We build floor-care appliances for a large household-goods manufacturer, which reopens our supply contract every year. The customer wants a robot vacuum and mop with a dock, for families and older people who want clean floors without daily work. It vacuums and mops in one run. Its dock then charges it, empties its dust, washes and dries its mop and refills its water. The owner should only have to change the water, take away the dust, and clear hair now and then without tools.

The robot must pass under low furniture, leave carpets dry and cross door thresholds. The dock stands against a kitchen or hall wall. It holds mains voltage and litres of water together, and a spill or a forgotten tank must not become dangerous. Output must be steady from year to year, so bought items should be ordinary kinds with more than one source, and assembly should need no adjusting.

| Need | Target or limit |
|---|---|
| Volume | 200,000 sets a year |
| Gap the robot passes under | 110 mm |
| Robot's width, soft bristles excepted | 390 mm at most |
| Dock with robot parked, W x D x H | 400 x 550 x 620 mm at most |
| Mass of the set | 13 kg at most |
| Mains | 230 V, cord with IEC 60320 C17 connector, 720 W at most |
| Running time, quietest setting | 3 h on one charge |
| Suction mouth; mopped width | at least 150 mm; 230 mm |
| Carpet that must stay dry | 7 mm pile |
| Threshold to cross | 15 mm |
| Dust in the robot | at least 250 ml, up to 0.2 kg |
| Dust in the dock | at least 2.4 l |
| Usable clean water; dirty water held | at least 3.5 l; 2.8 l |
| Safety | IEC 60335-1 and 60335-2-2 |

The designer's answer:

### Sharing the floor under one round body

The mop, the suction mouth and the drive wheels all need the same floor. A single mop disc 230 mm wide, flush with the tail of a 390 mm robot, would reach 35 mm ahead of the middle, where wheels and mouth belong. Two pads of 130.6 mm, side by side at the back, stop 30 mm behind the axle. They turn in opposite directions, so their drag cancels. Pile that ended within the cloths' edges would miss a 6 mm strip between them, so it reaches 1 mm past them and meets in the middle.

The wheels stand on the middle line, so the 353 mm body turns on the spot. A 170 mm roller fits between them. The dust bin lies above the front of the pads, with the blower behind it and battery and caster ahead.

Full water and dust lighten the caster. A steel bar of 88 x 20 x 16 mm, about 205 g after drilling, sits above it and adds 0.205 x 9.81 x 131 / 123.5 = 2.1 N. I estimate 2.7 N on the caster at worst, so without the bar almost nothing would hold the nose down. This is dead mass that I accept.

### Getting over a threshold

I allow 3.5 kg for the loaded robot, about 16 N on each wheel. A 72 mm wheel at a 15 mm edge has a lever of √(36² − 21²) = 29 mm, so it needs 16 x 0.0292 = 0.47 N m. With both tyres on a square edge it also needs a grip of 29 / 21 = 1.4, so the treads must hook over it. Each drive gives 0.35 N m steadily and 0.9 N m at peak. Four spur stages reduce 62:1, and 80 rpm gives 0.3 m/s.

Each wheel hangs on a swing arm that drops 26 mm. Its spring pulls 12 N at 40.5 mm above the pivot, which is 12 x 40.5 / 58 = 8.4 N at the tyre. At full drop the spring has shortened and only about 2.5 N is left, plus the module's weight. With the pads raised, the robot's weight holds the arm up against a rib just behind the axle, so standing loads hardly bend it lengthwise. The tyre's middle lies some 20 mm inboard of that rib, and the pivot pin takes the tilt.

The last gear mesh carries 0.35 / 0.014 = 25 N. On 5 mm of face at module 0.8, with a form factor of 0.3, that is 21 MPa. A stall at 0.9 N m gives 54 MPa, too much for the PA6 pinion to bear for long, so the controller must cut the drive once the wheel's encoder has stood still for half a second.

### Lifting wet pads off the carpet

A separate lifting drive would add a motor, a driver and a linkage for a short stroke. Instead each pad's motor does both jobs. The spindle's cross pin runs between helical ramps of 30 mm lead, so a third of a turn moves it 10 mm. A shaft seal brakes the spindle, so running forward lowers the pad and running back raises it.

The seal gives about 15 N mm. With friction of 0.2, each newton lifted needs about 7 N mm on the ramps. The seal also resists the stroke, so the margin must be tested, wet and worn. Sleeve and cap are PBT-GF30, which doesn't swell over the wet pads.

Spinning runs through 32:1. A pad pressed down with 6 N at a friction of 0.5 needs 6 x 0.5 x 0.046 = 0.14 N m and the seal 0.015, just over the 0.15 N m available. Press and friction must be measured, and the cloth's squeeze reduced if they are that high.

### A roller that follows the floor

A fixed roller would lose the floor as the wheels sink or rise. This one floats on arms pivoted 52 mm ahead of it, from 1.4 mm down to 5.9 mm up. A 14 W motor drives it through 8.4:1. At 1,200 rpm and 0.09 N m it delivers 11 W.

A soft bellows joins the floating housing to the bin's inlet. The bin, its filter and a flat duct lead on to a bought brushless blower. The roller cover snaps off by two latches for clearing hair.

### A tower, not a sideboard

Two 147 mm tanks beside a 244 mm bag chamber would be 538 mm wide, against a limit of 400. So I stack them: washing bay below, bag and electrics above it, tanks on top.

Water above mains needs a roof. A drained drip tray lies between tank couplings and electrics, and a bulkhead keeps hands from the mains side when the bag cover is off.

The robot parks nose down on one 5° plane. A level bay would have to reach 385 mm from the back to carry the caster. That would leave 550 − 385 = 165 mm for a 32 mm rise, an 11° ramp with a crest that the low belly must cross.

### Moving dust and dirty water

A suction motor draws the dust out through the roller's mouth, along a floor duct and up a 32 mm pipe into the bag. Seven struts on the bag cover keep the chamber's roof and floor apart.

Dirty water rises about 510 mm from the sump, which takes 5 kPa. An air pump that reaches 12 kPa evacuates the dirty tank, so no sludge passes through a pump. A float valve guards the air line.

### What 200,000 sets a year ask of the shapes

Nearly all plastic parts are injection moulded, with draft of about half a degree and even walls, mostly 2 to 3 mm. ABS serves for most housings, flame-retardant ABS round the dock's electrics, PC-ABS for the bumper and PP for the robot's water tank. Acetal gears run against PA6 ones or the pads' PBT-GF30 sleeves, and wheel and pad drives share their first three gears.

Straight pipes are sawn PVC. The riser also gets turned lead-ins, so it enters its O-ring without cutting it. Contacts are stamped, springs coiled, and flat seals die cut. Motors, pumps, bearings, sensors, battery and power unit are bought in ordinary kinds.

### Wires and hoses that let the top come off

The robot's leads to the tail run between the wells of bin and wheels. Those to the turret and buttons have loops, so the top can be lifted and unplugged. The arms and the floating roller have slack of their own. Dock hoses are joined through the open gap between body and tank well, before the shell closes it.

### Building and service

Wheel, roller and mop modules are built aside. Those of wheels and mop drop into the chassis, and the roller's goes in from below. Board, bin and top follow, then battery, bottom cover and bumper. The dock grows from its floor up.

Bag, tanks, strainer, pads, roller and side brush come out by hand. With a screw in the brush, hair wound under it would need a screwdriver, so the brush snaps onto its shaft: four soft beads in its socket catch 0.8 mm behind the corners of the shaft's square end. Their hold is to be tested on carpet. Eight screws under the dock open the floor duct.

### The brief, line by line

- **Volume:** the processes suit 200,000 sets; line rates are to be tested. No step needs adjusting, but second sources for the bought items must still be named.
- **Height and width:** met, 96.5 of 110 and 353 of 390 mm.
- **Parked size:** met, about 363 mm wide with the side brush out, 487 deep and 561 high, within 400 x 550 x 620. The cord's connector takes some of the spare depth.
- **Mass:** met, 11.6 of 13 kg.
- **Mains:** the C18 inlet fits the cord. Emptying while charging takes 650 + 30 = 680 W before supply losses. All loads at once would pass 720 W, so the dock must hold washing and drying back while it empties. Met only with that rule, which isn't in the model yet.
- **Running time:** to be tested, and doubtful. The battery holds 14.4 x 6.4 = 92 Wh, which allows 31 W for 3 h. Its 3.2 Ah cells are dearer than 2.6 Ah cells of the same size, but those would allow only 25 W. Wheels, pads and roller at rated current take 2.2 x 14.4 = 32 W before the blower starts, so the quiet setting runs pads and roller on half the voltage. That saves 1.6 x 7.2 = 12 W and leaves 31 − 20 = 11 W for the blower and all else. A power budget must show what suction that buys; if too little, the battery must grow. At full power the battery lasts about 1.2 h.
- **Mouth:** met, 170 mm against 150.
- **Mopped width:** met, 2 x (65.5 + 66.2) = 263 mm over the pile, against 230. In the middle the two piles overlap by 2 x (66.2 − 65.5) = 1.4 mm; wear there, and whether one pad drags the other round as they lift, are to be tested.
- **Dry carpet:** missed. The raised pile is 8 mm up, 1 mm to spare with the robot level, and that is lost if the caster rides 1 mm higher on the carpet than the wheels. The lightly loaded caster will sink less than they do, so the pads must lift further. The chassis leaves 23 − 20 = 3 mm above their discs: whether that is enough must be measured on carpet. Then the spindle, with 0.5 mm left under its cap, must be shortened and the ramps worked out anew, since steeper ones ask more of the seal.
- **Threshold:** missed. The sloping front underside must lift the nose before the 23 mm caster meets the edge. The roller cover then meets it 10 mm ahead of the tyres: with the caster up and the roller floated, the foot of its square front is only about 12 mm up and strikes a 15 mm edge, so it needs a ramp before the crossing is tested.
- **Dust:** met, about 300 ml in the bin and 2.7 l in the bag, against 250 ml and 2.4 l. Balance with 0.2 kg is to be tested.
- **Water:** met, about 4.0 l usable and 3.2 l dirty up to the level sensor, against 3.5 and 2.8 l. The dirty tank can call for emptying first.
- **Safety:** to be tested. A magnet in the dirty tank shows the dock that it is in, and no water runs while it is out. A spill enters the drip tray by two 4 mm holes and leaves by one of 4.2 mm, so that drain must be widened or shown to keep up.

One more weak spot is the roller cover's short snap arms, which strain about 4% at each opening, where ABS yields at 2 to 3%. They must be made longer or thinner before their life test.

The model that follows still has the 10 mm lift and this roller cover, which hold up its release.

design.py (build123d, millimetres) builds the pieces and their assembly, and ends with product, the parts list, where each made piece names the folder of its shop programs. Its other words: bodies: what moves as one, the first standing still; joins: how the copies of a body hold; joints: a tree, each at 0 in the pose drawn; stops: copies that meet at the end of a range; couples: gears, screws, belts and cables; springs: their two ends; cables: drawn only; order: each copy with the way it comes from, and how far; show: about six seconds of the product at work; bends: pressed aside as the other moves; limbs: a latch, tab or flap that bends as part of its piece; yearly: how many are made in a year; spec: the ratings, loads, sizes and flows of such a product; drives: what moves each axis; tools: tool points with their payload. Part 1 of 5:

FILE: design.py
"""Robot vacuum and mop in its wash and empty dock."""

import math
from functools import cache

from build123d import *


def both(*spots):
    """Each spot on the left (+x) and on the right (-x)."""
    return [(side * x, *rest) for x, *rest in spots for side in (1, -1)]


def ahead(radius, angle, centre=(0, 0)):
    """The spot at that angle from straight ahead (-y), positive toward +x."""
    return centre[0] + radius * math.sin(math.radians(angle)), centre[1] - radius * math.cos(math.radians(angle))


def lean(height, angle):
    return height * math.tan(math.radians(angle))


# ---- Mouldings and screws
DRAFT, WALL, PLAY = 0.6, 2.2, 0.3
SMALL, MEDIUM, LARGE = 2.2, 2.9, 3.5  # thread-forming screws
PILOT = {SMALL: 1.7, MEDIUM: 2.3, LARGE: 2.8}
CLEAR = {SMALL: 2.5, MEDIUM: 3.2, LARGE: 3.9}
BOSS = {SMALL: 5, MEDIUM: 6.2, LARGE: 7.4}
PIN_FIT, PIN_EYE = 1.97, 2.15  # holes that grip a grooved or knurled pin of 2, and that turn on it
GLUE, FOAM, SQUEEZED = 0.05, 2, 1.4  # a glued seat's play; foam seals as cut and as fitted
MAGNET_D, MAGNET_H = 8, 3  # the magnets of bin lid and bag cover
SEAT_LAND = 2.8  # the part of a bearing's seat that has no draft
EAR = 2  # lugs that screws bear on

# ---- Robot: its origin is on the floor under the middle of the wheel axis, and it looks toward -y
PARK_Y, PARK_Z, TILT, UNDOCK = -261, 24, 5, 410
BODY_R, DECK_R, FRONT_R = 175, 153, 164
BELLY, FLOOR, DECK, TOP = 10, 23, 79, 96.5
FLOOR_TOP, CEILING = FLOOR + WALL, DECK - WALL
SEAT = 33  # top of the chassis' low bosses
LEDGE = 72  # the step under the bumper's lip
WELL_TOP = 69.5
SHOULDER = ((153, 1), (180, 23))  # the slanted end of the rear wall
CASE_SCREWS, CASE_SEAT = both((97, -113), (160, 28), (136.5, 95.5), (31, 160)), 64
COVER_SCREWS, COVER_SEAT = both((64, -116), (57, -50), (151, 42)) + [(112.5, -88.5), (-100, 29), (0, 32)], 15
BELLY_R, BELLY_RISE, COVER_END = 149, 20.5, 62
LABEL = (-51, 51, -79, -48)

BUMPER_R, BUMPER_SEAM, BUMPER_TOP, BUMPER_LIP_R, BUMPER_END = 176.5, 25.5, 79.7, 159, 10
BUMPER_TRAVEL, BUMPER_SWING, LIP_UNDER, BUMPER_BOSS_TOP = 3, 0.45, 75.9, 32.5  # it slides back, and swings about its nose when a flank is hit
STRIP_LOW, STRIP_R, STRIP_SEAT, STRIP_END = 18, 167.3, 23.5, -1
STRIP_SCREWS = both(*(ahead(171, a) for a in (14, 29, 57, 86)))
GUIDE_ANGLES = (0, 43, -43)  # tabs that carry the bumper
SCOOP_MOUTH = ((-40, 35.5), (40, 35.5), (66, 70.5), (-66, 70.5))
SCOOP_FLOOR, SCOOP_Y = ((-31, 40.5), (31, 40.5), (37, 69), (-37, 69)), -162
WINDOW, WINDOW_Y = (-26, 26, 42, 67.5), -172
WALL_SLOT = (-100, -51, 47, 57.5)
SPRING_X, SPRING_Z, SPRING_PAD, SPRING_SEAT, SPRING_D = 82, 40, -150, -132, 6
VANE_X, VANE_END, BARRIER_SCREW = 66, -146, (66, -133)
EYE_Y, EYE_SCREWS = -155, both((33, -148))

LID_EDGE = ((40, -39.5), (70, -39.5), (95, -37), (116, -28), (129, -13), (133, 6), (130, 32), (121, 57), (109, 74), (94, 82), (50, 87.5))
LID_TAIL, LID_NOTCH_R, LID_GAP, GROOVE_Y, GROOVE_R = 88.5, 50, 0.6, 96, 320
HINGE_X, HINGE_Y, HINGE_Z, HINGE_W, HOOK_R, LID_OPEN = 64, -54, 73.5, 14, 19, 95
HINGE_SCREWS = both((HINGE_X + 11.5, HINGE_Y - 3.4), (HINGE_X - 11.5, HINGE_Y - 3.4))
LID_MAGNET, LID_MAGNET_Z = (0, 81), 74.7
GRIP_X, GRIP_Y, GRIP_LOW = 45, 84, 73  # where the finger groove reaches under the lid
ISLAND = ((-29, -118, 5), (-33.5, -133.5, 5), (0, -138, 130), (33.5, -133.5, 5), (29, -118, 5))
BUTTON_X, BUTTON_Y, BUTTON_BOARD_Z, BUTTON_SCREWS = 14, -127, 70, both((39, -124))
PANEL_X, PANEL_TOP, PLATE_X, PLATE_Z, PLATE_W, PLATE_H, PLATE_T = 58, 70, 42, 57, 22, 15, 0.4
RECEIVER, FILL_BAY, FILL_Z, PANEL_RECESS = (-22, 22, 51, 66), (-22, 22, 31, 46), 38.5, 167
VENT_X, GROOVE_X, VENT_Z, VENT_PITCH, VENTS = (-88, -66), (-135, -100), 32, 5, 8

LIDAR, CAP_R, CAP_LOW, LIDAR_HOLE_R, LIDAR_RING = (0, -55.5), 37.5, 89, 39, 81.5
LIDAR_POSTS = [ahead(34, a) for a in (0, 130, -130)]
LIDAR_SCREWS, LIDAR_SEAT = [ahead(44.5, a, LIDAR) for a in (35, -35, 85, -85)], 68
LIDAR_DECK, CAP_TRAVEL, CAP_FLANGE = 72, 1.5, CEILING - 1.5  # the cap gives when it is hit
CAP_SPRINGS, CAP_SWITCH = [ahead(33.8, a) for a in (60, -60, 180)], (33.6, 156)

CASTER, CASTER_POCKET, CASTER_TRAIL, CASTER_D, CASTER_W = (0, -133.5), 48, 10, 23, 22
CASTER_AXLE = (CASTER[1] + CASTER_TRAIL, CASTER_D / 2)
CASTER_ROOF, CASTER_STEM, CASTER_TOP = 28, 6, 40
CLIFF_SENSORS = [(*ahead(r, s * a), s * a) for r, a in ((154, 18.5), (155.5, 64)) for s in (1, -1)]
CLIFF_SEAT, CARPET = 16.5, (-35.5, -128)
BATTERY, BATTERY_TOP = (-67.5, 67.5, -101.5, -63.5), 52  # eight 18650 cells
BOARD, BOARD_Z, BOARD_T, BOARD_SCREWS = (-76, 76, -138, -65), 59, 1.6, both((50, -126), (62, -72))
WEIGHT, WEIGHT_Z, WEIGHT_SCREWS, WEIGHT_HOLES = (-44, 44, -141, -121), (35, 51), both((30, -134)), (12, 3.4)  # keeps the caster down with full tank, full bin and wet pads
ANTENNA = (20, 50, 33, 43)  # on the front wall of the roller's bay

BRUSH, BRUSH_R, BRUSH_ARMS, BRUSH_POSE, MOUND_R, MOUND_LOW = (-114.5, -92), 72, (0, 83), -135, 48, 7
BRUSH_MOTOR, BRUSH_SCREWS = (-92, -88), [(-132, -82), (-112, -111), (-82, -106)]

TRACK, TYRE_D, TYRE_W, TREADS, RIM_D = 243, 72, 17, 18, 62
AXLE, TYRE_IN = (0, TYRE_D / 2), (TRACK - TYRE_W) / 2
PIVOT, PIVOT_D, PIVOT_X, DROP, CHAIN_ANGLE = (-58, 30), 4, (84, 154), 26, 15
ARM_X, ARM_PLATE, ARM_RIM, KNUCKLE_X = 130.6, 2.4, 143.6, 91
ARM_SCREWS = [(4, 55.5), (-33, 60.5), (-43, 32.5)]
PIN_SLOT, PIN_SEAT_DEPTH, PIN_LEAD = 3, 1.7, 0.3  # the arm cover's blind seats for the gear pins: a slot's length, their depth and their lead-in
PIVOT_SCREWS = both((85.2, PIVOT[0] - 5), (154.2, PIVOT[0] + 5))
HOOK, HOOK_X, ANCHOR_Y = (-52, 70.5), 136.5, 14.5  # the ends of the suspension spring
EYE_D, EYE_W, EYE_T, EYE_REACH = 1.6, 3.9, 2.4, 3.2  # each of its hooks goes through the eye of a tongue that reaches so far into the hook
ARM_STOP = (140.5, 147.5, 5.4, 59)  # the rib of the top case that stands on the arm, just behind the axle
WHEEL_OPENING = ((111, -43), (148.4, -43), (148.4, 20), (133, 20), (133, 41), (111, 41))
SWITCH_SCREW, SWITCH_TRAVEL = (109, -69.5), 1.5

# Spur stages as (module, teeth of the pinion, teeth of the wheel)
WHEEL_STAGES = ((0.5, 13, 35), (0.6, 13, 37), (0.7, 13, 39), (0.8, 13, 35))
PAD_STAGES = WHEEL_STAGES[:2] + ((0.7, 13, 55),)
ROLLER_STAGES = ((0.6, 13, 57), (0.8, 13, 25))
SHIFT, BACKLASH, GEAR_H, GEAR_PIN = 0.3, 0.16, 10, 2
# Brushed motors as (can, length, boss, shaft, shaft length, screw, screw spacing)
MOTOR_370, MOTOR_385 = (24.4, 30.8, 6.4, 2, 8, 3, 17), (27.7, 37.8, 10, 2.3, 12, 2.5, 16)
SPOT_FACE = 0.4  # under the heads of the M3 motor screws

ROLLER, ROLLER_D, ROLLER_X, ROLLER_FINS, ROLLER_TWIST = (-18, 17.7), 35.4, (-90, 80), 8, 110
CHAMBER_R, HOUSING_X, HOUSING_LOW, HOUSING_END = 18.8, (-104, 86), 5.2, 21
MOUTH, ROLLER_COVER, COVER_LOW, COVER_STEP = (-90, 80, -31.5, -5.5), (-105.5, 105.5, -39, 21), 3.2, (-92, 81, 16.5)
COVER_TEETH, COVER_PADS, COVER_LATCHES = (-58, -22.5, 13, 48.5), (-70, -29.5, 19.5, 60), (-49.5, 39.5)
SQUEEGEE = (7.2, 0.8)  # width and thickness
FLOAT_PIVOT, FLOAT_X, FLOAT, DROOP, ROLLER_CHAIN = (-70, 17.5), (75.4, 79), 6.5, 1.5, 20  # it floats so many degrees up and down
THROAT, THROAT_END, CHUTE_X = (-32, 32, 29, 40), 8, 70  # the chute behind the roller narrows from the mouth to the throat
ROLLER_BAY = (-108.6, 108.6, -44, 11)
CASE_MOUNTS, CASE_LID_SCREWS = [(-35, 14), (0, 9.6)], [(6, 20.5), (-25.5, 50), (-32.5, 21.5)]

BIN, BIN_TOP, FILTER, BIN_OUTLET = (-102, 102, 18, 69), 73, (-60, 60, 50, 60), (-32, 32, 28.5, 35.5)
BIN_CLIP_X, BIN_CLIP_W, BIN_CATCH, BIN_LIFT = 60, 14, 64, 60
BIN_RIB_X, BIN_RIB_TOP = 85, 66
BIN_VALVES, FLAP_T, FLAP_OPEN = both((82, 34.2)), 0.8, 70
FAN, FAN_R, FAN_LOW, FAN_TOP, FAN_SCREWS = (0, 114), 32, 38, 62, both((39, 80))
TANK = ((37, 120, 3), (121, 120, 3.5), (96, 139.5, 60), (68, 155, 60), (40, 163, 3))  # 80 ml
TANK_TOP, TANK_PORTS = 74.9, ((143, 31), (143, 67))
OVERFLOW, OVERFLOW_NIPPLE, OVERFLOW_DRIP = (150.5, 70.5), (4.2, 2.6), (-14, 151)  # vents the tank, and lets a surplus run into the wash tray
PUMP, SPEAKER, UNIT_SCREW = (132, 60), (104, -90), 22

PAD, PAD_D, PAD_HUB, PAD_LIFT, PAD_T = (65.5, 95.5), 130.6, 33, 10, 6
CAM_LEAD, CAM_PIN_Z, CAM_TOP, SPINDLE_D, SLEEVE_D = 30, 51, 55, 12, 18
DRAG_RING = (18, 4.5)  # outside and height of the shaft seal on the spindle
MOP_GEARS, MOP_LID, MOP_SCREWS = 38, 38.3, [(-26, 0), (47, 19), (47, -19)]
DRIP, DRIP_TOP, NIPPLE = (40, 111), 31, (2.8, 1.4)  # hose nipples, outside and bore

# ---- Dock: its back is at y = 0
DOCK_X, DOCK_H, DOCK_D, SEAM, SHELF = 170, 561, 487, 283, 503
DOCK_DRAFT, SHELL, DOCK_WALL = 0.52, 3.5, 3  # the walls lean by the draft
CORNER_Y, BOW_Y, BOW_R, FLUTE_PITCH, FLUTE_DEPTH, FLUTES = -232.5, -252, 1280, 26.7, 0.8, 10
SHELF_STEP, SIDE_SEAM = ((-153, SHELF), (-196, DOCK_H)), -103
SHELL_SCREWS = both((115, -15))
LAMP = (-127, -125, 515, 527)
MOUTH_Y, NOSE_Y, FOOT, BASE_TOP = -178, -262, 1, 3.8
NOSE = ((-179.5, 41, 14), (-232, 33, 8), (-241, 26.5, 8), (NOSE_Y - 2, 24))
COVER_Y, COVER_Z = -183, (141.5, SEAM - 1)
FRAME_Z, FRAME_SCREWS = 146, both((148, -22), (150, -100))
WELL, WELL_LOW, WELL_SCREWS, WELL_GATE = (-160.5, 160.5, -223, -35), 340, both((149, -58), (149, -165)), (12, -129)
BAY = ((161, MOUTH_Y - 6, 20), (118, PARK_Y + 176.5, 60))
BAY_FRONT, BASIN_Y, BASIN_R, BASIN_LOW = PARK_Y + 16.5, PARK_Y + 95, 73, 15.8
BAY_SCREWS, BAY_SEAT, BAY_GATE = both((100, -131), (100, -201)), 6.4, (55, -168)  # the screws come from below, so that the basin has no holes
TRAY_LOW, TRAY_FALL, SUMP_R, GUTTER = 18.4, 1.2, 23, ((30, -103), (56, -148))  # the tray's floor falls to a sump under the strainer
STRAINER, STRAINER_TOP, PICKUP, TRAY_FLOAT, FLOAT_H = (-17, 17, -126, -99), 31, (0, -119.5), (0, -107.5), 5
DUCT_X, PORT_Y, RISER, RISER_D, DUCT_SCREWS, DUCT_SEAT = 30, PARK_Y - 18.5, (0, -42), 32, both((46.5, -62), (46.5, -250)), 11
RISER_LEAD, RISER_LEAD_ANGLE, RISER_TIP_R, RISER_BLEND_R = 3, 15, 0.2, 2  # the lead-in for the O-ring, to ISO 3601-2, and the radii of its edges
HATCH, HATCH_T, DUCT_LOW, HATCH_SCREWS = (-41.5, 41.5, -294, -20.5), 2, 4.4, both(*((37.5, -280 + 80 * k) for k in range(4)))  # the duct's cover under the dock
CHAMBER, CHAMBER_Y, INLET_Z = (-122, 122, 153, 274), (-228, -120), 240
CHAMBER_SCREWS, CHAMBER_FLANGE, MAGNETS = both((131, -135), (131, -205)), 3.2, both((133, 185), (133, 250))
COVER_SWITCH, STRUT_X, STRUT_REACH = (133, 217), range(-90, 91, 30), 4
BULKHEAD = (-161.5, 161.5, 149.3, 278.4)
SUCTION = (-72, 212)
SUCTION_SCREWS = [(SUCTION[0] + 39 * i, SUCTION[1] + 39 * j) for i in (1, -1) for j in (1, -1)]
DOCK_BOARD, DOCK_BOARD_SCREWS = (-12, 130, -113, -67), [(x, y) for x in (-7, 59, 125) for y in (-108, -72)]
DRIP_TRAY, DRIP_TRAY_Z, TRAY_DRAIN, WIRE_WAY = (-164.2, 164.2, -182, -7), (288, 304), (-12, -16), (20, -100)
SUPPLY, SUPPLY_SCREWS = (36, 124, -60, -12), [(31, -36), (129, -36)]
DOCK_UNITS, UNIT_SEAT = {"water": (120, -50), "valve": (70, -24), "air": (-122, -52), "dryer": (-68, -33)}, 15
NOZZLE_Z, NOZZLE_TIP, BEACON, HOSE_X, HOSE_Z = 78, 160.5, (-12, 12, 94, 106), (-GUTTER[0][0], -15, 0, 15, GUTTER[0][0]), 46
DRYER_DUCT, DRYER_DEPTH, DRYER_PORT, DRYER_INLET = (-78, 78, 50.5, 69.5), 19, (45, 75, 53, 60), (-74, -52, 54, 66)
MAINS, MAINS_SCREW, EXHAUST = (80, 240), 20, (-112, -32, 180, 8, 9)
CORD_WAY, CORD_DEPTH = (50, 110, 258), 6  # the channel in the back in which the cord runs down
FEET = both((140, -60), (140, -240))
RAMP_EDGE, RAMP_NOTCH, RAMP_TRACKS, RIDGE_PITCH = ((167.5, NOSE_Y - 0.3), (167.5, -469, 50), (0, -DOCK_D, 900)), (29, -459), (95, 160), 5.5
RAMP_BEVEL = ((167.5, 0, 0), (167.5, -105, -9), (167.5, -165, 0), (138, -70, 0))  # its corners in the robot's frame
RAMP_PEGS, CHOCK = both((70, -254)), ((-10.6, 0), (-11.85, 2), (-13.5, 2), (-17, 0))
RAIL, RAIL_H = ((131, 12), (131, -42), (137, -57), (139.5, -56), (133.6, -41.5), (133.6, 12)), 5  # leads each tyre over the last 50
PORT_SEAL, PORT_LIP = (-93, 83, -38, 1.5), 3.8
TANK_AT, LID_SIZE, LID_LOW, LID_TOP, DISH_D, DISH_DEPTH, HANDLE_W = (84, -129), (156, 194), 544, DOCK_H, 130, 36, 20
TANK_SIZE, TANK_LOW, FLANGE_Z = (147, 182), WELL_LOW + DOCK_WALL, (534, 542.5)
LATCH_W, LATCH_Z, LATCH_PIN_Z, TANK_HINGE_Z = 48, (507, 558), 552, 539
TANK_LIFT, TANK_OPEN, LATCH_OPEN = 225, 90, 12
TANK_PIPES, PORT_CONE, LEVEL_Z = ((-40, 70), (40, 70)), 2.5, {"dirty": 480, "clean": 368}
GUIDE_H, GUIDE_PLAY, WELL_DRAINS, TANK_MAGNET = 45, 0.4, both((110, -100)), (-30, 0)

# ---- Places worked out from these
ROBOT = Pos(0, PARK_Y, PARK_Z) * Rot(TILT, 0, 0)


def centres(stages):
    """How far each shaft of a gear train lies from its output, the motor's first."""
    steps = [m * (a + b) / 2 for m, a, b in stages]
    return [sum(steps[k:]) for k in range(len(steps) + 1)]


def ratio(stages):
    return math.prod(b / a for _, a, b in stages)


WHEEL_SHAFTS = [(AXLE[0] - c * math.cos(math.radians(CHAIN_ANGLE)), AXLE[1] + c * math.sin(math.radians(CHAIN_ANGLE))) for c in centres(WHEEL_STAGES)]
ROLLER_SHAFTS = [(ROLLER[0] + c * math.sin(math.radians(ROLLER_CHAIN)), ROLLER[1] + c * math.cos(math.radians(ROLLER_CHAIN))) for c in centres(ROLLER_STAGES)]
PAD_SHAFTS = [(c, 0) for c in centres(PAD_STAGES)]
CAM_TURN = 360 * PAD_LIFT / CAM_LEAD


# ---- Sketches and features. An outline is drawn in (x, y) for the axis z, in (y, z) for x and in (x, z) for y.
SKETCH_PLANES = {"z": Plane.XY, "x": Plane.YZ, "y": Plane.XZ}
AXES = {"x": Vector(1, 0, 0), "y": Vector(0, 1, 0), "z": Vector(0, 0, 1)}


def poly(*corners, grow=0):
    """An outline through corners (u, v) or (u, v, radius), moved outward by grow."""
    spots = [Vector(c[0], c[1]) for c in corners]
    if sum(a.cross(b).Z for a, b in zip(spots, spots[1:] + spots[:1])) < 0:
        return poly(*corners[::-1], grow=grow)
    bends = []
    for k, spot in enumerate(spots):
        a, b = (spot - spots[k - 1]).normalized(), (spots[(k + 1) % len(spots)] - spot).normalized()
        turn = math.atan2(a.cross(b).Z, a.dot(b))
        out = Vector(a.Y + b.Y, -a.X - b.X).normalized()
        spot = spot + out * (grow / math.cos(turn / 2))
        radius = max(corners[k][2] + grow * math.copysign(1, turn), 0) if len(corners[k]) > 2 and corners[k][2] else 0
        reach = radius * math.tan(abs(turn) / 2)
        bends.append((spot - a * reach, spot - out * math.copysign(radius / math.cos(turn / 2) - radius, turn), spot + b * reach))
    edges = []
    for (start, middle, end), following in zip(bends, bends[1:] + bends[:1]):
        if (end - start).length > 1e-6:
            edges.append(Edge.make_three_point_arc(start, middle, end))
        if (following[0] - end).length > 1e-6:
            edges.append(Edge.make_line(end, following[0]))
    return Face(Wire(edges))


def rect(u0, u1, v0, v1, r=0, grow=0):
    return poly((u0, v0, r), (u1, v0, r), (u1, v1, r), (u0, v1, r), grow=grow)


def about(spot, width, height, r=0, angle=0):
    return Pos(spot[0], spot[1]) * Rot(0, 0, angle) * rect(-width / 2, width / 2, -height / 2, height / 2, r)


def disc(spot, d):
    return Pos(spot[0], spot[1]) * Face(Wire.make_circle(d / 2))


def discs(spots, d):
    return [disc(spot, d) for spot in spots]


def hexagon(flats, spot=(0, 0)):
    return poly(*(ahead(flats / math.sqrt(3), 60 * k, spot) for k in range(6)))


def sector(r0, r1, start, end):
    at = lambda r, a: Vector(r, 0).rotate(Axis.Z, a)
    arc = lambda r: Edge.make_three_point_arc(at(r, start), at(r, (start + end) / 2), at(r, end))
    return Face(Wire([Edge.make_line(at(r0, start), at(r1, start)), arc(r1), Edge.make_line(at(r1, end), at(r0, end)), arc(r0)]))


def hull(*circles, grow=0):
    """The outline of a band round circles (u, v, radius), which are listed anticlockwise."""
    rounds = [(Vector(u, v), r + grow) for u, v, r in circles]
    pairs = list(zip(rounds, rounds[1:] + rounds[:1]))
    normals = [math.atan2((b - a).Y, (b - a).X) - math.acos((r - s) / (b - a).length) for (a, r), (b, s) in pairs]
    rim = lambda centre, r, angle: centre + Vector(math.cos(angle), math.sin(angle)) * r
    edges = []
    for k, ((a, r), (b, s)) in enumerate(pairs):
        sweep = (normals[k] - normals[k - 1]) % math.tau
        edges.append(Edge.make_three_point_arc(*(rim(a, r, normals[k - 1] + sweep * f) for f in (0, 0.5, 1))))
        edges.append(Edge.make_line(rim(a, r, normals[k]), rim(b, s, normals[k])))
    return Face(Wire(edges))


def laid(outline, level, axis="z"):
    return SKETCH_PLANES[axis].offset(-level if axis == "y" else level).location * outline


def prism(outline, start, end, draft=DRAFT, axis="z"):
    """The outline at start, extruded to end and narrowing on its way by the draft."""
    base, way = laid(outline, start, axis), AXES[axis] * math.copysign(1, end - start)
    solid = Solid.extrude(base, way * abs(end - start))
    if not draft:
        return solid
    return solid.draft([f for f in solid.faces() if abs(f.normal_at().dot(way)) < 0.01], Plane(base.center(), z_dir=way), draft)


def block(x0, x1, y0, y1, z0, z1):
    return Solid.make_box(x1 - x0, y1 - y0, z1 - z0, Plane((x0, y0, z0)))


def spun(*profile, at=(0, 0), axis="z"):
    """The profile (radius, height) revolved about the axis through at."""
    solid = Solid.revolve(laid(poly(*profile), 0, "y"), 360, Axis.Z)
    return {"z": Pos(*at, 0), "x": Pos(0, *at) * Rot(0, 90, 0), "y": Pos(at[0], 0, at[1]) * Rot(-90, 0, 0)}[axis] * solid


def listed(outlines):
    return outlines if isinstance(outlines, list) else [outlines]


def pad(outlines, start, end, draft=DRAFT, axis="z", mode=Mode.ADD):
    add([prism(o, start, end, draft, axis) for o in listed(outlines)], mode=mode)


def pocket(outlines, start, end, draft=DRAFT, axis="z"):
    pad(outlines, start, end, draft, axis, Mode.SUBTRACT)


def cut(*solids):
    add(list(solids), mode=Mode.SUBTRACT)


def bosses(spots, root, top, size=MEDIUM, depth=8.4, axis="z"):
    """Screw bosses from root to top, with pilot holes."""
    pad(discs(spots, BOSS[size]), top, root, -DRAFT, axis)
    pilots(spots, top, top + math.copysign(depth, root - top), size, axis)


def pilot(spot, mouth, end, size, axis):
    """The drafted hole for a thread-forming screw, with its lead-in."""
    r = PILOT[size] / 2 + 0.05
    return spun((0, mouth), (r + 0.25, mouth), (r, mouth + math.copysign(0.3, end - mouth)), (r - lean(abs(end - mouth), DRAFT), end), (0, end), at=spot, axis=axis)


def pilots(spots, mouth, end, size=MEDIUM, axis="z"):
    cut(*(pilot(spot, mouth, end, size, axis) for spot in spots))


def holes(spots, d, start, end, axis="z"):
    pocket(discs(spots, d), start, end, 0, axis)


def towers(spots, under, top, d, size=MEDIUM, tapped=True, wall=1.6):
    """Hollow towers on a floor whose underside is at under. A tapped one ends in a boss, the others in a seat for a screw from below."""
    neck = top - (4 * size if tapped else 0)
    foot = d / 2 + lean(neck - under, 1)
    add([spun((0, under), (foot, under), (d / 2, neck), (0, neck), at=spot) for spot in spots])
    cut(*(spun((0, under), (foot - wall, under), (d / 2 - wall, neck - EAR), (0, neck - EAR), at=spot) for spot in spots))
    if tapped:
        bosses(spots, neck, top, size, 4 * size + 0.5)
    else:
        holes(spots, CLEAR[size], neck - EAR, neck)


def gear_outline(module, teeth, shift):
    """Involute teeth of 20 degrees, the first along +x."""
    pitch, pressure = module * teeth / 2, math.radians(20)
    base, tip, root = pitch * math.cos(pressure), pitch + module * (1 + shift), pitch - module * (1.25 - shift)
    involute = lambda a: math.tan(a) - a
    half = lambda r: (math.pi / 2 + 2 * shift * math.tan(pressure) - BACKLASH / 2) / teeth + involute(pressure) - involute(math.acos(min(base / r, 1)))
    at = lambda r, a: Vector(r * math.cos(a), r * math.sin(a))
    low = max(base, root)
    flank, edges = (low, low + 0.4 * (tip - low), tip), []
    for k in range(teeth):
        mid, step = k * math.tau / teeth, math.tau / teeth
        edges += [Edge.make_three_point_arc(*(at(r, mid - half(r)) for r in flank)), Edge.make_line(at(tip, mid - half(tip)), at(tip, mid + half(tip))),
                  Edge.make_three_point_arc(*(at(r, mid + half(r)) for r in flank[::-1]))]
        ends = at(low, mid + half(low)), at(low, mid + step - half(low))
        edges.append(Edge.make_three_point_arc(ends[0], at(root - 0.05 * module, mid + step / 2), ends[1]))
    return Face(Wire(edges))


def pinion_outline(stage):
    return gear_outline(stage[0], stage[1], SHIFT)


def wheel_outline(stage):
    return gear_outline(stage[0], stage[2], -SHIFT)


def rim_radius(stage):
    """The inside of a moulded gear's rim."""
    return stage[0] * (stage[2] / 2 - 1.25 - SHIFT) - 1.6


def annulus(spot, outer, inner):
    return (disc(spot, outer) - disc(spot, inner)).face()


def band(outline, outer, inner):
    """What lies between an outline that is grown by outer and by inner."""
    return Face(outline(outer).outer_wire(), [outline(inner).outer_wire()])


def strip_outline(path, thickness, radius):
    """The edge of a strip that is bent along the path of its middle, with that inner radius."""
    spots, sides = [Vector(*p) for p in path], {1: [], -1: []}
    for k, spot in enumerate(spots):
        a = (spot - spots[k - 1] if k else spots[1] - spot).normalized()
        b = (spots[k + 1] - spot).normalized() if k < len(spots) - 1 else a
        turn = math.atan2(a.cross(b).Z, a.dot(b))
        for side, corners in sides.items():
            corner = spot + Vector(-a.Y - b.Y, a.X + b.X).normalized() * (side * thickness / 2 / math.cos(turn / 2))
            corners.append((corner.X, corner.Y, 0 if abs(turn) < 1e-6 else radius + thickness * (side * turn < 0)))
    return poly(*sides[-1], *sides[1][::-1])


# ---- Robot: shell
def barrel(inset=0):
    """The round body up to the deck, or what lies inset inside it."""
    low = FLOOR - 5 * bool(inset)
    radius = lambda z: BODY_R - inset - lean(z - FLOOR, DRAFT)
    return spun((0, low), (radius(low), low), (radius(DECK - inset), DECK - inset, max(5 - inset, 0.5)), (0, DECK - inset))


def rear_half(grow=0):
    (x0, y0), (x1, y1) = SHOULDER
    return poly((-x0, y0), (x0, y0), (x1, y1), (x1, 190), (-x1, 190), (-x1, y1), grow=grow)


def lid_outline(grow=0):
    edge = [Vector(*p) for p in (*LID_EDGE, (0, LID_TAIL), *((-x, y) for x, y in LID_EDGE[::-1]))]
    ways = [(edge[min(k + 1, len(edge) - 1)] - edge[max(k - 1, 0)]).normalized() for k in range(len(edge))]
    edge = [p + Vector(w.Y, -w.X) * grow for p, w in zip(edge, ways)]
    return (Face(Wire([Edge.make_spline(edge), Edge.make_line(edge[-1], edge[0])])) - disc(LIDAR, 2 * (LID_NOTCH_R - grow))).face()


def panel_notch(grow=0):
    x = PANEL_X + grow
    return prism(poly((-x - 0.5, FLOOR - 6), (x + 0.5, FLOOR - 6), (x, PANEL_TOP + grow, 4), (-x, PANEL_TOP + grow, 4)), 158, 185, 0, "y")


def vent_slots():
    return [prism(rect(*VENT_X, z, z + 2.4, 1.1), 145, 230, 0, "y") for z in range(VENT_Z, VENT_Z + VENTS * VENT_PITCH, VENT_PITCH)]


def vent_grooves():
    return [prism(rect(*GROOVE_X, z, z + 1.6), 105, 230, 0, "y") - barrel(0.5) for z in range(VENT_Z, VENT_Z + VENTS * VENT_PITCH, VENT_PITCH)]


def wheel_walls():
    """The middle lines of the walls round the left wheel, as rectangles."""
    (x0, y0), (x1, _), (_, y1), (x2, _), (_, y2), _ = WHEEL_OPENING
    return [(x0 - 1.2, x0 - 1.2, ROLLER_BAY[3], y2 + 1.2), (x0 - 1.2, x2 + 1.2, y2 + 1.2, y2 + 1.2), (x2 + 1.2, x2 + 1.2, y1 + 1.2, y2 + 1.2),
            (x2 + 1.2, x1 + 1.2, y1 + 1.2, y1 + 1.2), (x1 + 1.2, x1 + 1.2, y0 - 4, y1 + 1.2)]


def sided(boxes, grow):
    return [rect(*sorted((s * x0, s * x1)), y0, y1) for s in (1, -1) for x0, x1, y0, y1 in ((a - grow, b + grow, c - grow, d + grow) for a, b, c, d in boxes)]


@cache
def make_top_case():
    step = LEDGE - WALL
    with BuildPart() as part:
        add(barrel() & (prism(rear_half(), step, DECK) + prism(rear_half(), step, FLOOR)))
        add(spun((0, step), (FRONT_R - 1, step), (FRONT_R - 1, LEDGE), (DECK_R + 0.1, LEDGE), (DECK_R, DECK, 1), (0, DECK)))
        cut(barrel(WALL) & prism(rear_half(-WALL - 0.6), CEILING, FLOOR - 5, DRAFT * -1))
        pocket(disc((0, 0), 2 * (DECK_R - WALL)), step, CEILING)
        pocket(disc((0, 0), 2 * (FRONT_R + PLAY)), step, FLOOR - 1, -DRAFT)
        pocket(rect(-56, 56, -170, -DECK_R - 1), step, LEDGE, 0)
        # sunken floor under the lid, finger groove and the opening over the bin
        groove = (0, GROOVE_Y - GROOVE_R)
        pad([lid_outline(LID_GAP + WALL), (disc(groove, 2 * GROOVE_R + 4) & rect(-105, 105, 76, 110)).face()], CEILING, CEILING - WALL, 0)
        pad((disc(groove, 2 * GROOVE_R + 4) & rect(-GRIP_X - 2, GRIP_X + 2, GRIP_Y - 2, 110)).face(), CEILING - WALL, GRIP_LOW - 1.8)
        pocket(lid_outline(LID_GAP), DECK, CEILING, 0)
        cut(spun((0, DECK - 2), (GROOVE_R - 7, DECK - 2), (GROOVE_R + 3.5, DECK + 1), (0, DECK + 1), at=groove) & block(-103, 103, 78, 110, 70, 85))
        cut(spun((0, GRIP_LOW), (GROOVE_R - 3, GRIP_LOW, 1.5), (GROOVE_R - 0.3, DECK + 1), (0, DECK + 1), at=groove) & prism(rect(-GRIP_X, GRIP_X, GRIP_Y, 110), GRIP_LOW, DECK + 1, -1))
        pocket([rect(*BIN, 10, grow=2)] + [about((x, -24), HINGE_W + 2, 31) for x, in both((HINGE_X,))], CEILING, CEILING - WALL, 0)
        pad(disc(LID_MAGNET, MAGNET_D + 7), CEILING - WALL, LID_MAGNET_Z - MAGNET_H - 1.7)
        pocket(disc(LID_MAGNET, MAGNET_D + 4), DECK, LID_MAGNET_Z)
        holes([LID_MAGNET], MAGNET_D + GLUE, LID_MAGNET_Z, LID_MAGNET_Z - MAGNET_H)
        # turret ring, button island and the flat at the tail
        add(spun((LIDAR_HOLE_R, DECK), (LIDAR_HOLE_R + 8, DECK), (LIDAR_HOLE_R + 4, DECK + 1, 3), (LIDAR_HOLE_R, DECK + 1), at=LIDAR))
        pocket([disc(LIDAR, 2 * LIDAR_HOLE_R), poly(*ISLAND, grow=PLAY)], DECK + 1, CEILING, 0)
        cut(prism(rect(-32, 32, 166, 190, 5), DECK + 0.2, DECK - 0.9, 60))
        pad(rect(-3, 3, 169, 174.3), DECK - 4, DECK + 0.5, 1)
        pocket(rect(-3.5, 3.5, 165, 171.5), DECK - 6, CEILING - 0.6, 0)
        # bosses, pin cradles and ribs under the deck
        bosses(CASE_SCREWS, CEILING, CASE_SEAT, depth=13)
        bosses(LIDAR_SCREWS, CEILING, LIDAR_SEAT)
        bosses(BUTTON_SCREWS, CEILING, BUTTON_BOARD_Z + BOARD_T, SMALL, 6)
        cradles = [about((x, HINGE_Y - 1), 6, 9) for x, _ in HINGE_SCREWS]
        pad(cradles, CEILING, HINGE_Z - 1)
        pocket([about((x, HINGE_Y), 8, 2.05) for x, _ in HINGE_SCREWS], HINGE_Z - 1, HINGE_Z + 1, 0)
        pilots(HINGE_SCREWS, HINGE_Z - 1, HINGE_Z + 4.5, SMALL)
        pad(sided(wheel_walls()[:2], 0.7), CEILING, WELL_TOP + PLAY)
        x0, x1, y, z = ARM_STOP
        pad(sided([(x0, x1, y - 0.7, y + 0.7), (x0 + 2, x0 + 3.4, y, y + 9)], 0), z, CEILING, -DRAFT)
        pad([about((x, 165.6), 1.4, 5) for x, in both((25,))], CEILING, PANEL_TOP - 1)
        cut(panel_notch(0.2) - prism(disc((0, 0), 343.4), 0, 90, 0))
        cut(*vent_slots(), *vent_grooves())
    return part.part


def panel_recesses(grow=0):
    return [prism(rect(*opening, 3, grow=grow), 176, PANEL_RECESS - grow, 8, "y") for opening in (RECEIVER, FILL_BAY)]


def plate_place(side):
    """A charging plate's back on the rear panel: x runs up the panel and z out of it."""
    angle = math.degrees(math.asin(side * PLATE_X / BODY_R))
    return Rot(0, 0, -angle) * Plane((0, BODY_R - lean(PLATE_Z - FLOOR, DRAFT) - 0.4, PLATE_Z), x_dir=(0, 0, 1), z_dir=(0, 1, 0)).location


@cache
def make_rear_panel():
    with BuildPart() as part:
        add((barrel() - barrel(WALL + 0.2)) & panel_notch() & block(-70, 70, 150, 180, FLOOR, DECK))
        add((barrel(WALL + 0.2) - barrel(WALL + 1.8)) & block(-PANEL_X - 3, PANEL_X + 3, 150, 180, FLOOR_TOP, PANEL_TOP + 2.5))
        add([recess & barrel(1) for recess in panel_recesses(1.8)])
        cut(*panel_recesses())
        pocket([rect(*RECEIVER, 2, grow=-3.5), disc((0, FILL_Z), 9)], PANEL_RECESS, PANEL_RECESS - 2, 0, "y")
        pocket(rect(-6, 6, FLOOR - 1, FLOOR + 5), 176, 160, DRAFT, "y")
        for side in (1, -1):
            cut(plate_place(side) * block(-PLATE_H / 2 - 0.3, PLATE_H / 2 + 0.3, -PLATE_W / 2 - 0.3, PLATE_W / 2 + 0.3, 0, 3))
        pocket([about((x, PLATE_Z + s * (PLATE_H - PLATE_T) / 2), 12, 1.6) for x, in both((PLATE_X - 0.6,)) for s in (1, -1)], 176, 160, DRAFT, "y")
    return part.part


PLATE_PATH = ((-(PLATE_H - PLATE_T) / 2, -6.5), (-(PLATE_H - PLATE_T) / 2, PLATE_T / 2), ((PLATE_H - PLATE_T) / 2, PLATE_T / 2), ((PLATE_H - PLATE_T) / 2, -6.5))
PLATE_TAB, PLATE_BEND = 8, 0.4


def make_charging_plate():
    with BuildPart() as part:
        pad(strip_outline(PLATE_PATH, PLATE_T, PLATE_BEND), -PLATE_TAB / 2, PLATE_TAB / 2, 0, "y")
        pad(about((0, 0), PLATE_H - 3, PLATE_W, 2), 0, PLATE_T, 0)
        holes([(0, -4.5)], 1.5, -PLATE_H, PLATE_H, "x")  # solder eyes
    return part.part


def hook_outline():
    """The swan neck of the lid's hinge. Its arm meets the top case when the lid stands just past upright.."""
    half, angle = 2.1, -LID_OPEN - 5.6
    neck = Pos(HINGE_Y, HINGE_Z) * sector(HOOK_R - half, HOOK_R + half, angle, 14)
    end = Vector(HOOK_R, 0).rotate(Axis.Z, angle) + Vector(HINGE_Y, HINGE_Z)
    return (neck + hull((HINGE_Y, HINGE_Z, 2.6), (end.X, end.Y, half))).face()


@cache
def make_bin_lid():
    with BuildPart() as part:
        pad(lid_outline(), CEILING, DECK, 0)
        for side in (1, -1):
            pad(hook_outline(), side * (HINGE_X - HINGE_W / 2), side * (HINGE_X + HINGE_W / 2), DRAFT, "x")
        holes([(HINGE_Y, HINGE_Z)], PIN_FIT, -80, 80, "x")
        pad(disc(LID_MAGNET, MAGNET_D + 3), CEILING, LID_MAGNET_Z + 0.1, 0)
        holes([LID_MAGNET], MAGNET_D + GLUE, LID_MAGNET_Z, LID_MAGNET_Z + 0.1 + MAGNET_H)
    return part.part


KEY_ROOT, KEY_SKIN, KEY_TRAVEL = 2.5, 1.2, 2.1  # where each key bends, and by how many degrees


def key_notches():
    return sided([(KEY_ROOT - 0.5, KEY_ROOT + 6, BUTTON_Y - 15, BUTTON_Y + 15)], 0)


def make_button_cap():
    """Two keys in one island. It stands on the board by its middle rib, and each half bends down on its switch."""
    skin, board = DECK - KEY_SKIN, BUTTON_BOARD_Z + BOARD_T
    with BuildPart() as part:
        pad(poly(*ISLAND), CEILING, DECK, 0)
        pad(poly(*ISLAND, grow=1.6), CEILING, CEILING - 1.1, 0)
        pocket([poly(*ISLAND, grow=-1.5), *key_notches()], CEILING - 1.1, skin)
        pad(discs(both((BUTTON_X, BUTTON_Y)), 2.5), skin, board + 1.8)
        pad(rect(-0.7, 0.7, BUTTON_Y - 9, BUTTON_Y + 8), skin, board)
    return part.part


def make_lidar_cap():
    with BuildPart() as part:
        add(spun((0, TOP), (CAP_R - 1.8, TOP), (CAP_R - 0.1, TOP - 1.5), (CAP_R, CAP_LOW), (CAP_R - 2, CAP_LOW), (CAP_R - 2.1, TOP - 2, 1), (0, TOP - 2)))
        pad(discs(LIDAR_POSTS, 4.4), LIDAR_RING, TOP - 2, -DRAFT)
        pilots(LIDAR_POSTS, LIDAR_RING, TOP - 3, SMALL)
    return part.part

def make_cap_ring():
    """It carries the cap on three springs, which hold its flange against the deck. A blow on the cap, from above or ahead, dips its vane into a light barrier.."""
    r, under, (reach, angle) = LIDAR_HOLE_R - 0.3, LIDAR_RING - EAR, CAP_SWITCH
    forks = [(x - LIDAR[0], y - LIDAR[1]) for x, y in LIDAR_SCREWS[2:]]
    with BuildPart() as part:
        add(spun((30.6, LIDAR_RING), (r - 0.05, LIDAR_RING), (r, CEILING), (r + 2, CEILING), (r + 2, CAP_FLANGE), (r - 1.6, CAP_FLANGE), (r - 1.65, under), (30.6, under)))
        pad([sector(r, r + 5, a - 8, a + 8) for a in (math.degrees(math.atan2(y, x)) for x, y in forks)], CAP_FLANGE, CEILING, 0)
        pad(discs(CAP_SPRINGS, 3), under, under - 3, 3)
        pad(about(ahead(reach, angle), 1.2, 3, 0, angle), under, LIDAR_DECK + 4, 1)
        holes(forks, BOSS[MEDIUM] + 0.9, CAP_FLANGE, CEILING)
        holes(LIDAR_POSTS, CLEAR[SMALL], under, LIDAR_RING)
    return part.part


# ---- Robot: bumper
def bumper_plan():
    """What the bumper keeps of its ring, seen from above."""
    slope = BUMPER_END / (BUMPER_R - BUMPER_LIP_R)
    return poly((-190, -190), (190, -190), (190, slope * (190 - BUMPER_LIP_R)), (150, slope * (150 - BUMPER_LIP_R)), (-150, slope * (150 - BUMPER_LIP_R)), (-190, slope * (190 - BUMPER_LIP_R)))


def bumper_room(low):
    """The inside of the bumper above low; it opens toward the back with draft."""
    r = BUMPER_R - WALL - lean(low - BUMPER_SEAM, DRAFT)
    (x, y), flare = ahead(r, 89), lean(80, 1)
    plan = Face(Wire([Edge.make_three_point_arc((-x, y), (0, -r), (x, y)), *Wire.make_polygon([(x, y), (x + flare, y + 80), (-x - flare, y + 80), (-x, y)], close=False).edges()]))
    return prism(plan, low, 90) & prism(poly((-180, 0), (100, 0), (100, LIP_UNDER + lean(280, 0.55)), (-180, LIP_UNDER)), -190, 190, 0, "x")


def scoop(grow=0):
    outlines = [laid(poly(*((u, v, 5) for u, v in corners), grow=grow), y, "y") for corners, y in ((SCOOP_MOUTH, -178), (SCOOP_FLOOR, SCOOP_Y + grow))]
    return Solid.make_loft([o.outer_wire() for o in outlines], ruled=True)


def wall_slot(start=-215):
    return prism(rect(*WALL_SLOT, 5), -138, start, -1.2, "x")


@cache
def make_bumper():
    outer = lambda z: BUMPER_R - lean(z - BUMPER_SEAM, DRAFT)
    low = STRIP_LOW + 2
    with BuildPart() as part:
        add(spun((BUMPER_LIP_R, low), (outer(low), low), (outer(BUMPER_TOP), BUMPER_TOP, 6), (BUMPER_LIP_R + 5, BUMPER_TOP, 8), (BUMPER_LIP_R, BUMPER_TOP - 0.9)))
        pad(bumper_plan(), low, BUMPER_TOP + 1, DRAFT, mode=Mode.INTERSECT)
        cut(bumper_room(low - 1), prism(poly((-190, low - 1), (STRIP_END + 1.5, low - 1), (STRIP_END, BUMPER_SEAM), (-190, BUMPER_SEAM)), -190, 190, 0, "x"))
        inside = prism(disc((0, 0), 2 * BUMPER_R - 2), BUMPER_SEAM, BUMPER_TOP)
        add(scoop(WALL) & inside)
        # screw bosses, guide lugs, spring pads and light vanes
        lugs = [about(ahead(172.5, a), 4, 5, 0, a) for a in GUIDE_ANGLES] + discs(STRIP_SCREWS, BOSS[SMALL] + 0.2)
        pad(lugs + [about(ahead(173.3, math.degrees(math.atan2(x, -y))), 3, 3, 0, math.degrees(math.atan2(x, -y))) for x, y in STRIP_SCREWS], BUMPER_BOSS_TOP, BUMPER_SEAM, DRAFT)
        pilots(STRIP_SCREWS, BUMPER_SEAM, BUMPER_BOSS_TOP - 1.2, SMALL)
        for side in (1, -1):
            add([prism(about((side * SPRING_X, SPRING_Z), *size), SPRING_PAD, -170, -1, "y") & inside for size in ((7, 2), (2, 7))])
            add(prism(about((side * VANE_X, SPRING_Z + 1), 1.4, 7), VANE_END, -170, -1, "y") & inside)
        pad(discs(both((SPRING_X, SPRING_Z)), 2), SPRING_PAD, SPRING_PAD + 3, 0, "y")
        cut(scoop(), wall_slot())
        pocket(rect(*WINDOW, 2.5, grow=0.1), SCOOP_Y, SCOOP_Y + WALL, 0, "y")
    return part.part


@cache
def make_bumper_strip():
    top, inner = STRIP_LOW + WALL, BUMPER_R - WALL
    with BuildPart() as part:
        add(spun((STRIP_R, STRIP_LOW), (BUMPER_R - 0.1, STRIP_LOW, 2.5), (BUMPER_R, BUMPER_SEAM), (inner, BUMPER_SEAM), (inner - 0.1, top, 0.5), (STRIP_R, top)))
        pad(discs(STRIP_SCREWS, 7), top, BUMPER_SEAM)
        pad([about(ahead(171, a), 2, 7, 0, a) for a in GUIDE_ANGLES], top, FLOOR - 0.2, 0)
        pad([about((x, -171.3), 1.6, 6.6) for x, in both((5.6,))], top, FLOOR_TOP)  # cheeks beside the chassis' front tab
        pocket(discs(STRIP_SCREWS, 4.8), STRIP_LOW, STRIP_SEAT)
        holes(STRIP_SCREWS, CLEAR[SMALL], STRIP_SEAT, BUMPER_SEAM)
        pocket(rect(-190, 190, STRIP_END - 0.3, 190), BUMPER_SEAM, STRIP_LOW, -1)
    return part.part


def make_front_window():
    back = SCOOP_Y + WALL
    with BuildPart() as part:
        pad(rect(*WINDOW, 2.5), back, WINDOW_Y, 1, "y")
        pad(rect(*WINDOW, 2.5, grow=1.5), back, back + 1.2, 0, "y")
        pocket(rect(*WINDOW, 2.5, grow=-1.5), back + 1.2, WINDOW_Y + 1.5, 1, "y")
    return part.part


# ---- Robot: chassis and bottom cover
SADDLES = [(PIVOT_X[0] - 2.5, KNUCKLE_X - PLAY, PIVOT[0] - 8.2, PIVOT[0] + 4.5), (ARM_RIM + ARM_PLATE + 2.6, PIVOT_X[1] + 3.4, PIVOT[0] - 4.2, PIVOT[0] + 8.2)]


def floor_outline():
    rear = disc((0, 0), 2 * (BODY_R - WALL - PLAY)) & rear_half(-WALL - PLAY)
    front_tab = BUMPER_R - WALL - 0.1 - BUMPER_TRAVEL
    tabs = [about(ahead(front_tab - 5, a), 9, 10, 0, a) for a in GUIDE_ANGLES]
    stop = STRIP_SCREWS[-1][1] - 3.5
    sides = [rect(-170.5, 170.5, stop - 8, stop), rect(-172, 172, -4.5, 2)]
    return (disc((0, 0), 2 * FRONT_R) + [rear.face(), *tabs, *sides, *sided(SADDLES, 0.2)]).face()


def wheel_openings(grow=0):
    return [poly(*((s * x, y, 3) for x, y in WHEEL_OPENING), grow=grow) for s in (1, -1)]


def spring_anchors(back):
    """The lugs that reach over the wheel openings, each with an eye for a spring's hook."""
    half = ((EYE_W / 2, ANCHOR_Y - EYE_REACH, 1.8), (EYE_W / 2, ANCHOR_Y + 0.5), (3, ANCHOR_Y + 2.5), (3, back))
    return [poly(*((x + u, *rest) for u, *rest in half), *((x - u, *rest) for u, *rest in half[::-1])) for x, in both((HOOK_X,))]


def mop_spots(spots):
    """Spots of a mop module, in the robot: the left module's, then the right one's."""
    return [(s * (PAD[0] + x), PAD[1] + s * y) for s in (1, -1) for x, y in spots]


def unit_screws(spot):
    return [(spot[0] - UNIT_SCREW, spot[1]), (spot[0] + UNIT_SCREW, spot[1])]


LOW_BOSSES = EYE_SCREWS + BRUSH_SCREWS + both(BARRIER_SCREW) + unit_screws(PUMP) + unit_screws(SPEAKER) + FAN_SCREWS


@cache
def make_chassis():
    x0, x1, y0, y1 = ROLLER_BAY
    with BuildPart() as part:
        pad(floor_outline(), FLOOR, FLOOR_TOP, 0)
        # walls: wheel wells, roller bay, bin well, rim and exhaust chamber
        pad(sided(wheel_walls(), 1.2) + [rect(-88, 88, y0 - 2.4, y0)], FLOOR_TOP, WELL_TOP, 0.52)
        pocket(rect(-73, 73, y0 - 3, y0 + 1), WELL_TOP, 48, 1)
        pad(rect(*BIN, 10, grow=3.2), FLOOR_TOP, CEILING - WALL - PLAY, 0.52)
        pocket(rect(*BIN, 10, grow=0.7), FLOOR_TOP, CEILING, -0.52)
        # six ribs with a lead-in centre the bin to 0.2, so that its seals keep their squeeze
        ribs = [about(spot, 2.2, 3.4) for spot in both((BIN_RIB_X, BIN[2] - 0.5), (BIN_RIB_X, BIN[3] + 0.5))]
        pad(ribs + [about(spot, 3.4, 2.2) for spot in both((BIN[1] + 0.5, (BIN[2] + BIN[3]) / 2))], FLOOR_TOP, BIN_RIB_TOP, 0.52)
        pocket(rect(*BIN, 10, grow=-0.25), FLOOR_TOP, BIN_RIB_TOP, -0.52)
        pocket(rect(*BIN, 10, grow=0.05), BIN_RIB_TOP - 4, BIN_RIB_TOP, -13)
        pocket([about((0, BIN[2] - 2), 76, 7), about((0, BIN[3] + 2), 76, 7)], FLOOR_TOP, CEILING, -1)
        pocket([about(spot, BIN_CLIP_W + 3, 7) for spot in both((BIN_CLIP_X, BIN[2] - 2), (BIN_CLIP_X, BIN[3] + 2))], BIN_CATCH - 5, CEILING, -1)
        pad([sector(FRONT_R - 2.6, FRONT_R - 0.2, a, b) for a, b in ((-57, -34), (-146, -123), (-14, 3), (177, 194))], FLOOR_TOP, WELL_TOP, 0.52)
        pad([rect(-113, -38, 121, 123.4), rect(-42.4, -40, 147, 161)], FLOOR_TOP, WELL_TOP, 0.52)
        # battery box and caster dome, and the frame that takes the caster's knocks back to the box
        pad([rect(-69.2, 69.2, -119.6, -117.2)] + [rect(x - 1.2, x + 1.2, -118, BATTERY[2] - 2) for x, in both((12,), (34,), (68,))], FLOOR_TOP, BATTERY_TOP, 0.52)
        pad(rect(*BATTERY, 1, grow=1 + WALL), FLOOR_TOP, BATTERY_TOP + PLAY + WALL)
        pad(disc(CASTER, CASTER_POCKET + 2 * WALL), FLOOR_TOP, CASTER_ROOF + WALL)
        pad(disc(CASTER, CASTER_STEM + 5), CASTER_ROOF, CASTER_TOP)
        pocket(rect(*BATTERY, 1, grow=1), FLOOR, BATTERY_TOP + PLAY)
        pocket(disc(CASTER, CASTER_POCKET), FLOOR, CASTER_ROOF)
        pocket(disc(CASTER, CASTER_STEM + 0.5), CASTER_ROOF, CASTER_TOP)
        # saddles for the wheel pivots, spring anchors and seats
        pad(sided(SADDLES, 0), PIVOT[1] + PIVOT_D / 2, FLOOR_TOP, -DRAFT)
        pocket(sided([(PIVOT_X[0] - 0.2, PIVOT_X[1] + 0.2, PIVOT[0] - PIVOT_D / 2, PIVOT[0] + PIVOT_D / 2)], 0), PIVOT[1] - PIVOT_D / 2, PIVOT[1] + 3, -DRAFT)
        pilots(PIVOT_SCREWS, PIVOT[1] + PIVOT_D / 2, FLOOR + 1)
        wall, under = WHEEL_OPENING[2][1], HOOK[1] - EYE_T / 2
        pad(spring_anchors(wall + 1.9), under, under + EYE_T, 0)
        for x, in both((HOOK_X,)):
            pad(poly((wall, FLOOR_TOP), (wall + 1, FLOOR_TOP), (wall + 1, under), (wall - lean(under - FLOOR_TOP, DRAFT), under)), x - 3, x + 3, 0, "x")
        holes(both((HOOK_X, ANCHOR_Y + 0.1)), EYE_D, under, under + EYE_T)
        for x, in both((SPRING_X,)):
            pad(about((x, SPRING_SEAT + 1.05), 11, 2), SPRING_Z + 4, FLOOR_TOP, -DRAFT)
            pad([about((x + s * (SPRING_D / 2 + 1.3), SPRING_SEAT - 4), 1.5, 9) for s in (1, -1)], SPRING_Z + 2, FLOOR_TOP, -DRAFT)
            pad(about((x, SPRING_SEAT - 4), 1.5, 9), SPRING_Z - SPRING_D / 2 - 0.1, FLOOR_TOP, -DRAFT)
        # ribs that locate the water tank and back the rear panel
        pad([about(spot, *size) for spot, size in (((36.8, 130), (1.6, 8)), ((38.4, 152), (1.6, 6)), ((96, 119.4), (14, 1.6)), ((50, 119.4), (8, 1.6)),
                                                   ((108.9, 130.2), (8, 1.6, 0, 142)), ((54.2, 159.6), (8, 1.6, 0, 164)))], FLOOR_TOP, FLOOR_TOP + 5)
        pad([about((x, 167), 1.6, 6) for x, in both((16,))], FLOOR_TOP, FLOOR_TOP + 3, 0)
        # bosses and towers above the floor
        bosses(LOW_BOSSES + both(SWITCH_SCREW), FLOOR_TOP, SEAT)
        bosses(mop_spots(MOP_SCREWS), FLOOR_TOP, MOP_LID, depth=13)
        towers(CASE_SCREWS, FLOOR, CASE_SEAT, 9.4, tapped=False)
        towers(BOARD_SCREWS[:2], FLOOR, BOARD_Z, 7.4, SMALL)
        bosses(BOARD_SCREWS[2:], BATTERY_TOP + WALL, BOARD_Z, SMALL, 5.6)
        bosses(WEIGHT_SCREWS, FLOOR_TOP, WEIGHT_Z[0], depth=10)
        pad([*discs(both(DRIP), NIPPLE[0]), disc(OVERFLOW_DRIP, OVERFLOW_NIPPLE[0] + 0.2)], FLOOR_TOP, DRIP_TOP)
        # under the floor: bosses for the bottom cover and saddles for the roller housing
        bosses(COVER_SCREWS, FLOOR, COVER_SEAT, depth=9)
        pad(sided([(FLOAT_X[1] + PLAY, FLOAT_X[1] + 4, FLOAT_PIVOT[0] - 5, FLOAT_PIVOT[0] + 5)], 0), FLOOR, FLOAT_PIVOT[1] - 2.7)
        pocket(sided([(FLOAT_X[1], FLOAT_X[1] + 5, FLOAT_PIVOT[0] - 2.7, FLOAT_PIVOT[0] + 2.7)], 0), FLOAT_PIVOT[1] - 2.7, FLOAT_PIVOT[1] + 2.7)
        # openings
        pocket(wheel_openings() + sided([(ARM_X - 0.6, WHEEL_OPENING[1][0], PIVOT[0] - 2, -38), (108, 114, -43, 10)], 0) + [rect(*ROLLER_BAY), rect(-38, 38, 0, BIN[2] - 3.4)], FLOOR, FLOOR_TOP, 0)
        pocket([about(spot, 8.3, 5.3, 0, a) for *spot, a in CLIFF_SENSORS] + [disc(CARPET, 6.3), disc(BRUSH, 11), rect(-6, 6, 166, 180)], FLOOR, FLOOR_TOP, 0)
        holes(both(PAD), SPINDLE_D + 0.8, FLOOR, FLOOR_TOP)
        pocket([*discs(both(DRIP), NIPPLE[1]), disc(OVERFLOW_DRIP, OVERFLOW_NIPPLE[1])], FLOOR, DRIP_TOP)
        pocket(rect(BATTERY[0] + 3, BATTERY[0] + 25, BATTERY[2] + 1, BATTERY[2] + 12, 2), BATTERY_TOP, BATTERY_TOP + 3, 0)
    return part.part


def make_counterweight():
    """Flat bar, with a hole for the caster's stem."""
    with BuildPart() as part:
        pad(rect(*WEIGHT), *WEIGHT_Z, 0)
        holes([CASTER], WEIGHT_HOLES[0], *WEIGHT_Z)
        holes(WEIGHT_SCREWS, WEIGHT_HOLES[1], *WEIGHT_Z)
    return part.part


def belly(inset=0):
    """The underside of the robot with the mound round the side brush, or the room inset above it."""
    slope = (BELLY_RISE - BELLY) / (BODY_R - WALL - BELLY_R)
    band = spun((0, 1.1 * inset), (BELLY_R - BELLY / slope, 1.1 * inset), (BELLY_R + (30 - BELLY) / slope, 30 + 1.1 * inset), (0, 30 + 1.1 * inset))
    mound = spun((0, MOUND_LOW + inset), (24, MOUND_LOW + inset, 30), (MOUND_R + 8, BELLY + 1 + inset), (MOUND_R + 8, 28), (0, 28), at=BRUSH)
    collar = spun((0, MOUND_LOW + inset), (15.6 - inset, MOUND_LOW + inset), (16 - inset, 27), (0, 27), at=BRUSH)
    return ((block(-190, 190, -190, 190, BELLY + inset, 29) + mound) & band) + collar


def cover_plan(inset=0):
    drafted = lambda outline, way=1: prism(outline, FLOOR, 0, way * DRAFT)
    front = drafted(disc((0, 0), 2 * (FRONT_R - inset)))
    sides = drafted(disc((0, 0), 2 * (BODY_R - WALL - PLAY - inset))) & drafted(rear_half(-WALL - inset))
    keep = drafted(poly((-180, -180), (180, -180), (180, 100), (110, 88), (60, COVER_END), (-60, COVER_END), (-110, 88), (-180, 100), grow=-inset))
    return ((front + sides) & keep) - [drafted(disc(spot, PAD_D + 5 + 2 * inset), -1) for spot in both(PAD)]


@cache
def make_bottom_cover():
    t = 2
    with BuildPart() as part:
        add(belly() & cover_plan())
        cut(belly(t) & cover_plan(t))
        inside = belly(t / 2)
        # collars round the caster, the sensors and the screws; rests for the roller housing
        collars = [(disc(CASTER, CASTER_POCKET + 2 * t), FLOOR), (hull((*CARPET, 9.75), (*CASTER, 9)), CLIFF_SEAT)] + [(about(spot, 23, 11.5, 2, a), CLIFF_SEAT) for *spot, a in CLIFF_SENSORS]
        collars += [(disc(spot, 9.4), COVER_SEAT) for spot in COVER_SCREWS]
        collars += [(o, FLOAT_PIVOT[1] - 2.7) for o in sided([(FLOAT_X[1] + 1.2, FLOAT_X[1] + 3.2, FLOAT_PIVOT[0] - 4, FLOAT_PIVOT[0] + 4)], 0)]
        collars += [(o, FLOAT_PIVOT[1] - 2.7 - lean(23, DROOP)) for o in sided([(*FLOAT_X, FLOAT_PIVOT[0] + 21, FLOAT_PIVOT[0] + 23)], 0)]
        add([prism(outline, top, 5, -DRAFT) & inside for outline, top in collars])
        pocket([disc(CASTER, CASTER_POCKET)], FLOOR, 5, -DRAFT)
        pocket([disc(CARPET, 15.5)] + discs(COVER_SCREWS, 6.4), COVER_SEAT - t, 5, -DRAFT)
        pocket([about(spot, 19, 8, 1, a) for *spot, a in CLIFF_SENSORS], CLIFF_SEAT, 5, -14)
        pocket(discs(COVER_SCREWS, BOSS[MEDIUM] + 0.4), COVER_SEAT, FLOOR, -DRAFT)
        pocket([about(spot, 21.3, 9.8, 1, a) for *spot, a in CLIFF_SENSORS], CLIFF_SEAT, FLOOR, 0)
        holes(COVER_SCREWS, CLEAR[MEDIUM], COVER_SEAT - t, COVER_SEAT)
        holes([CARPET], 11.2, COVER_SEAT - t, CLIFF_SEAT)
        cut(*cover_openings())
        pocket(rect(*LABEL, 4), BELLY, BELLY + 0.3, 0)
    return part.part
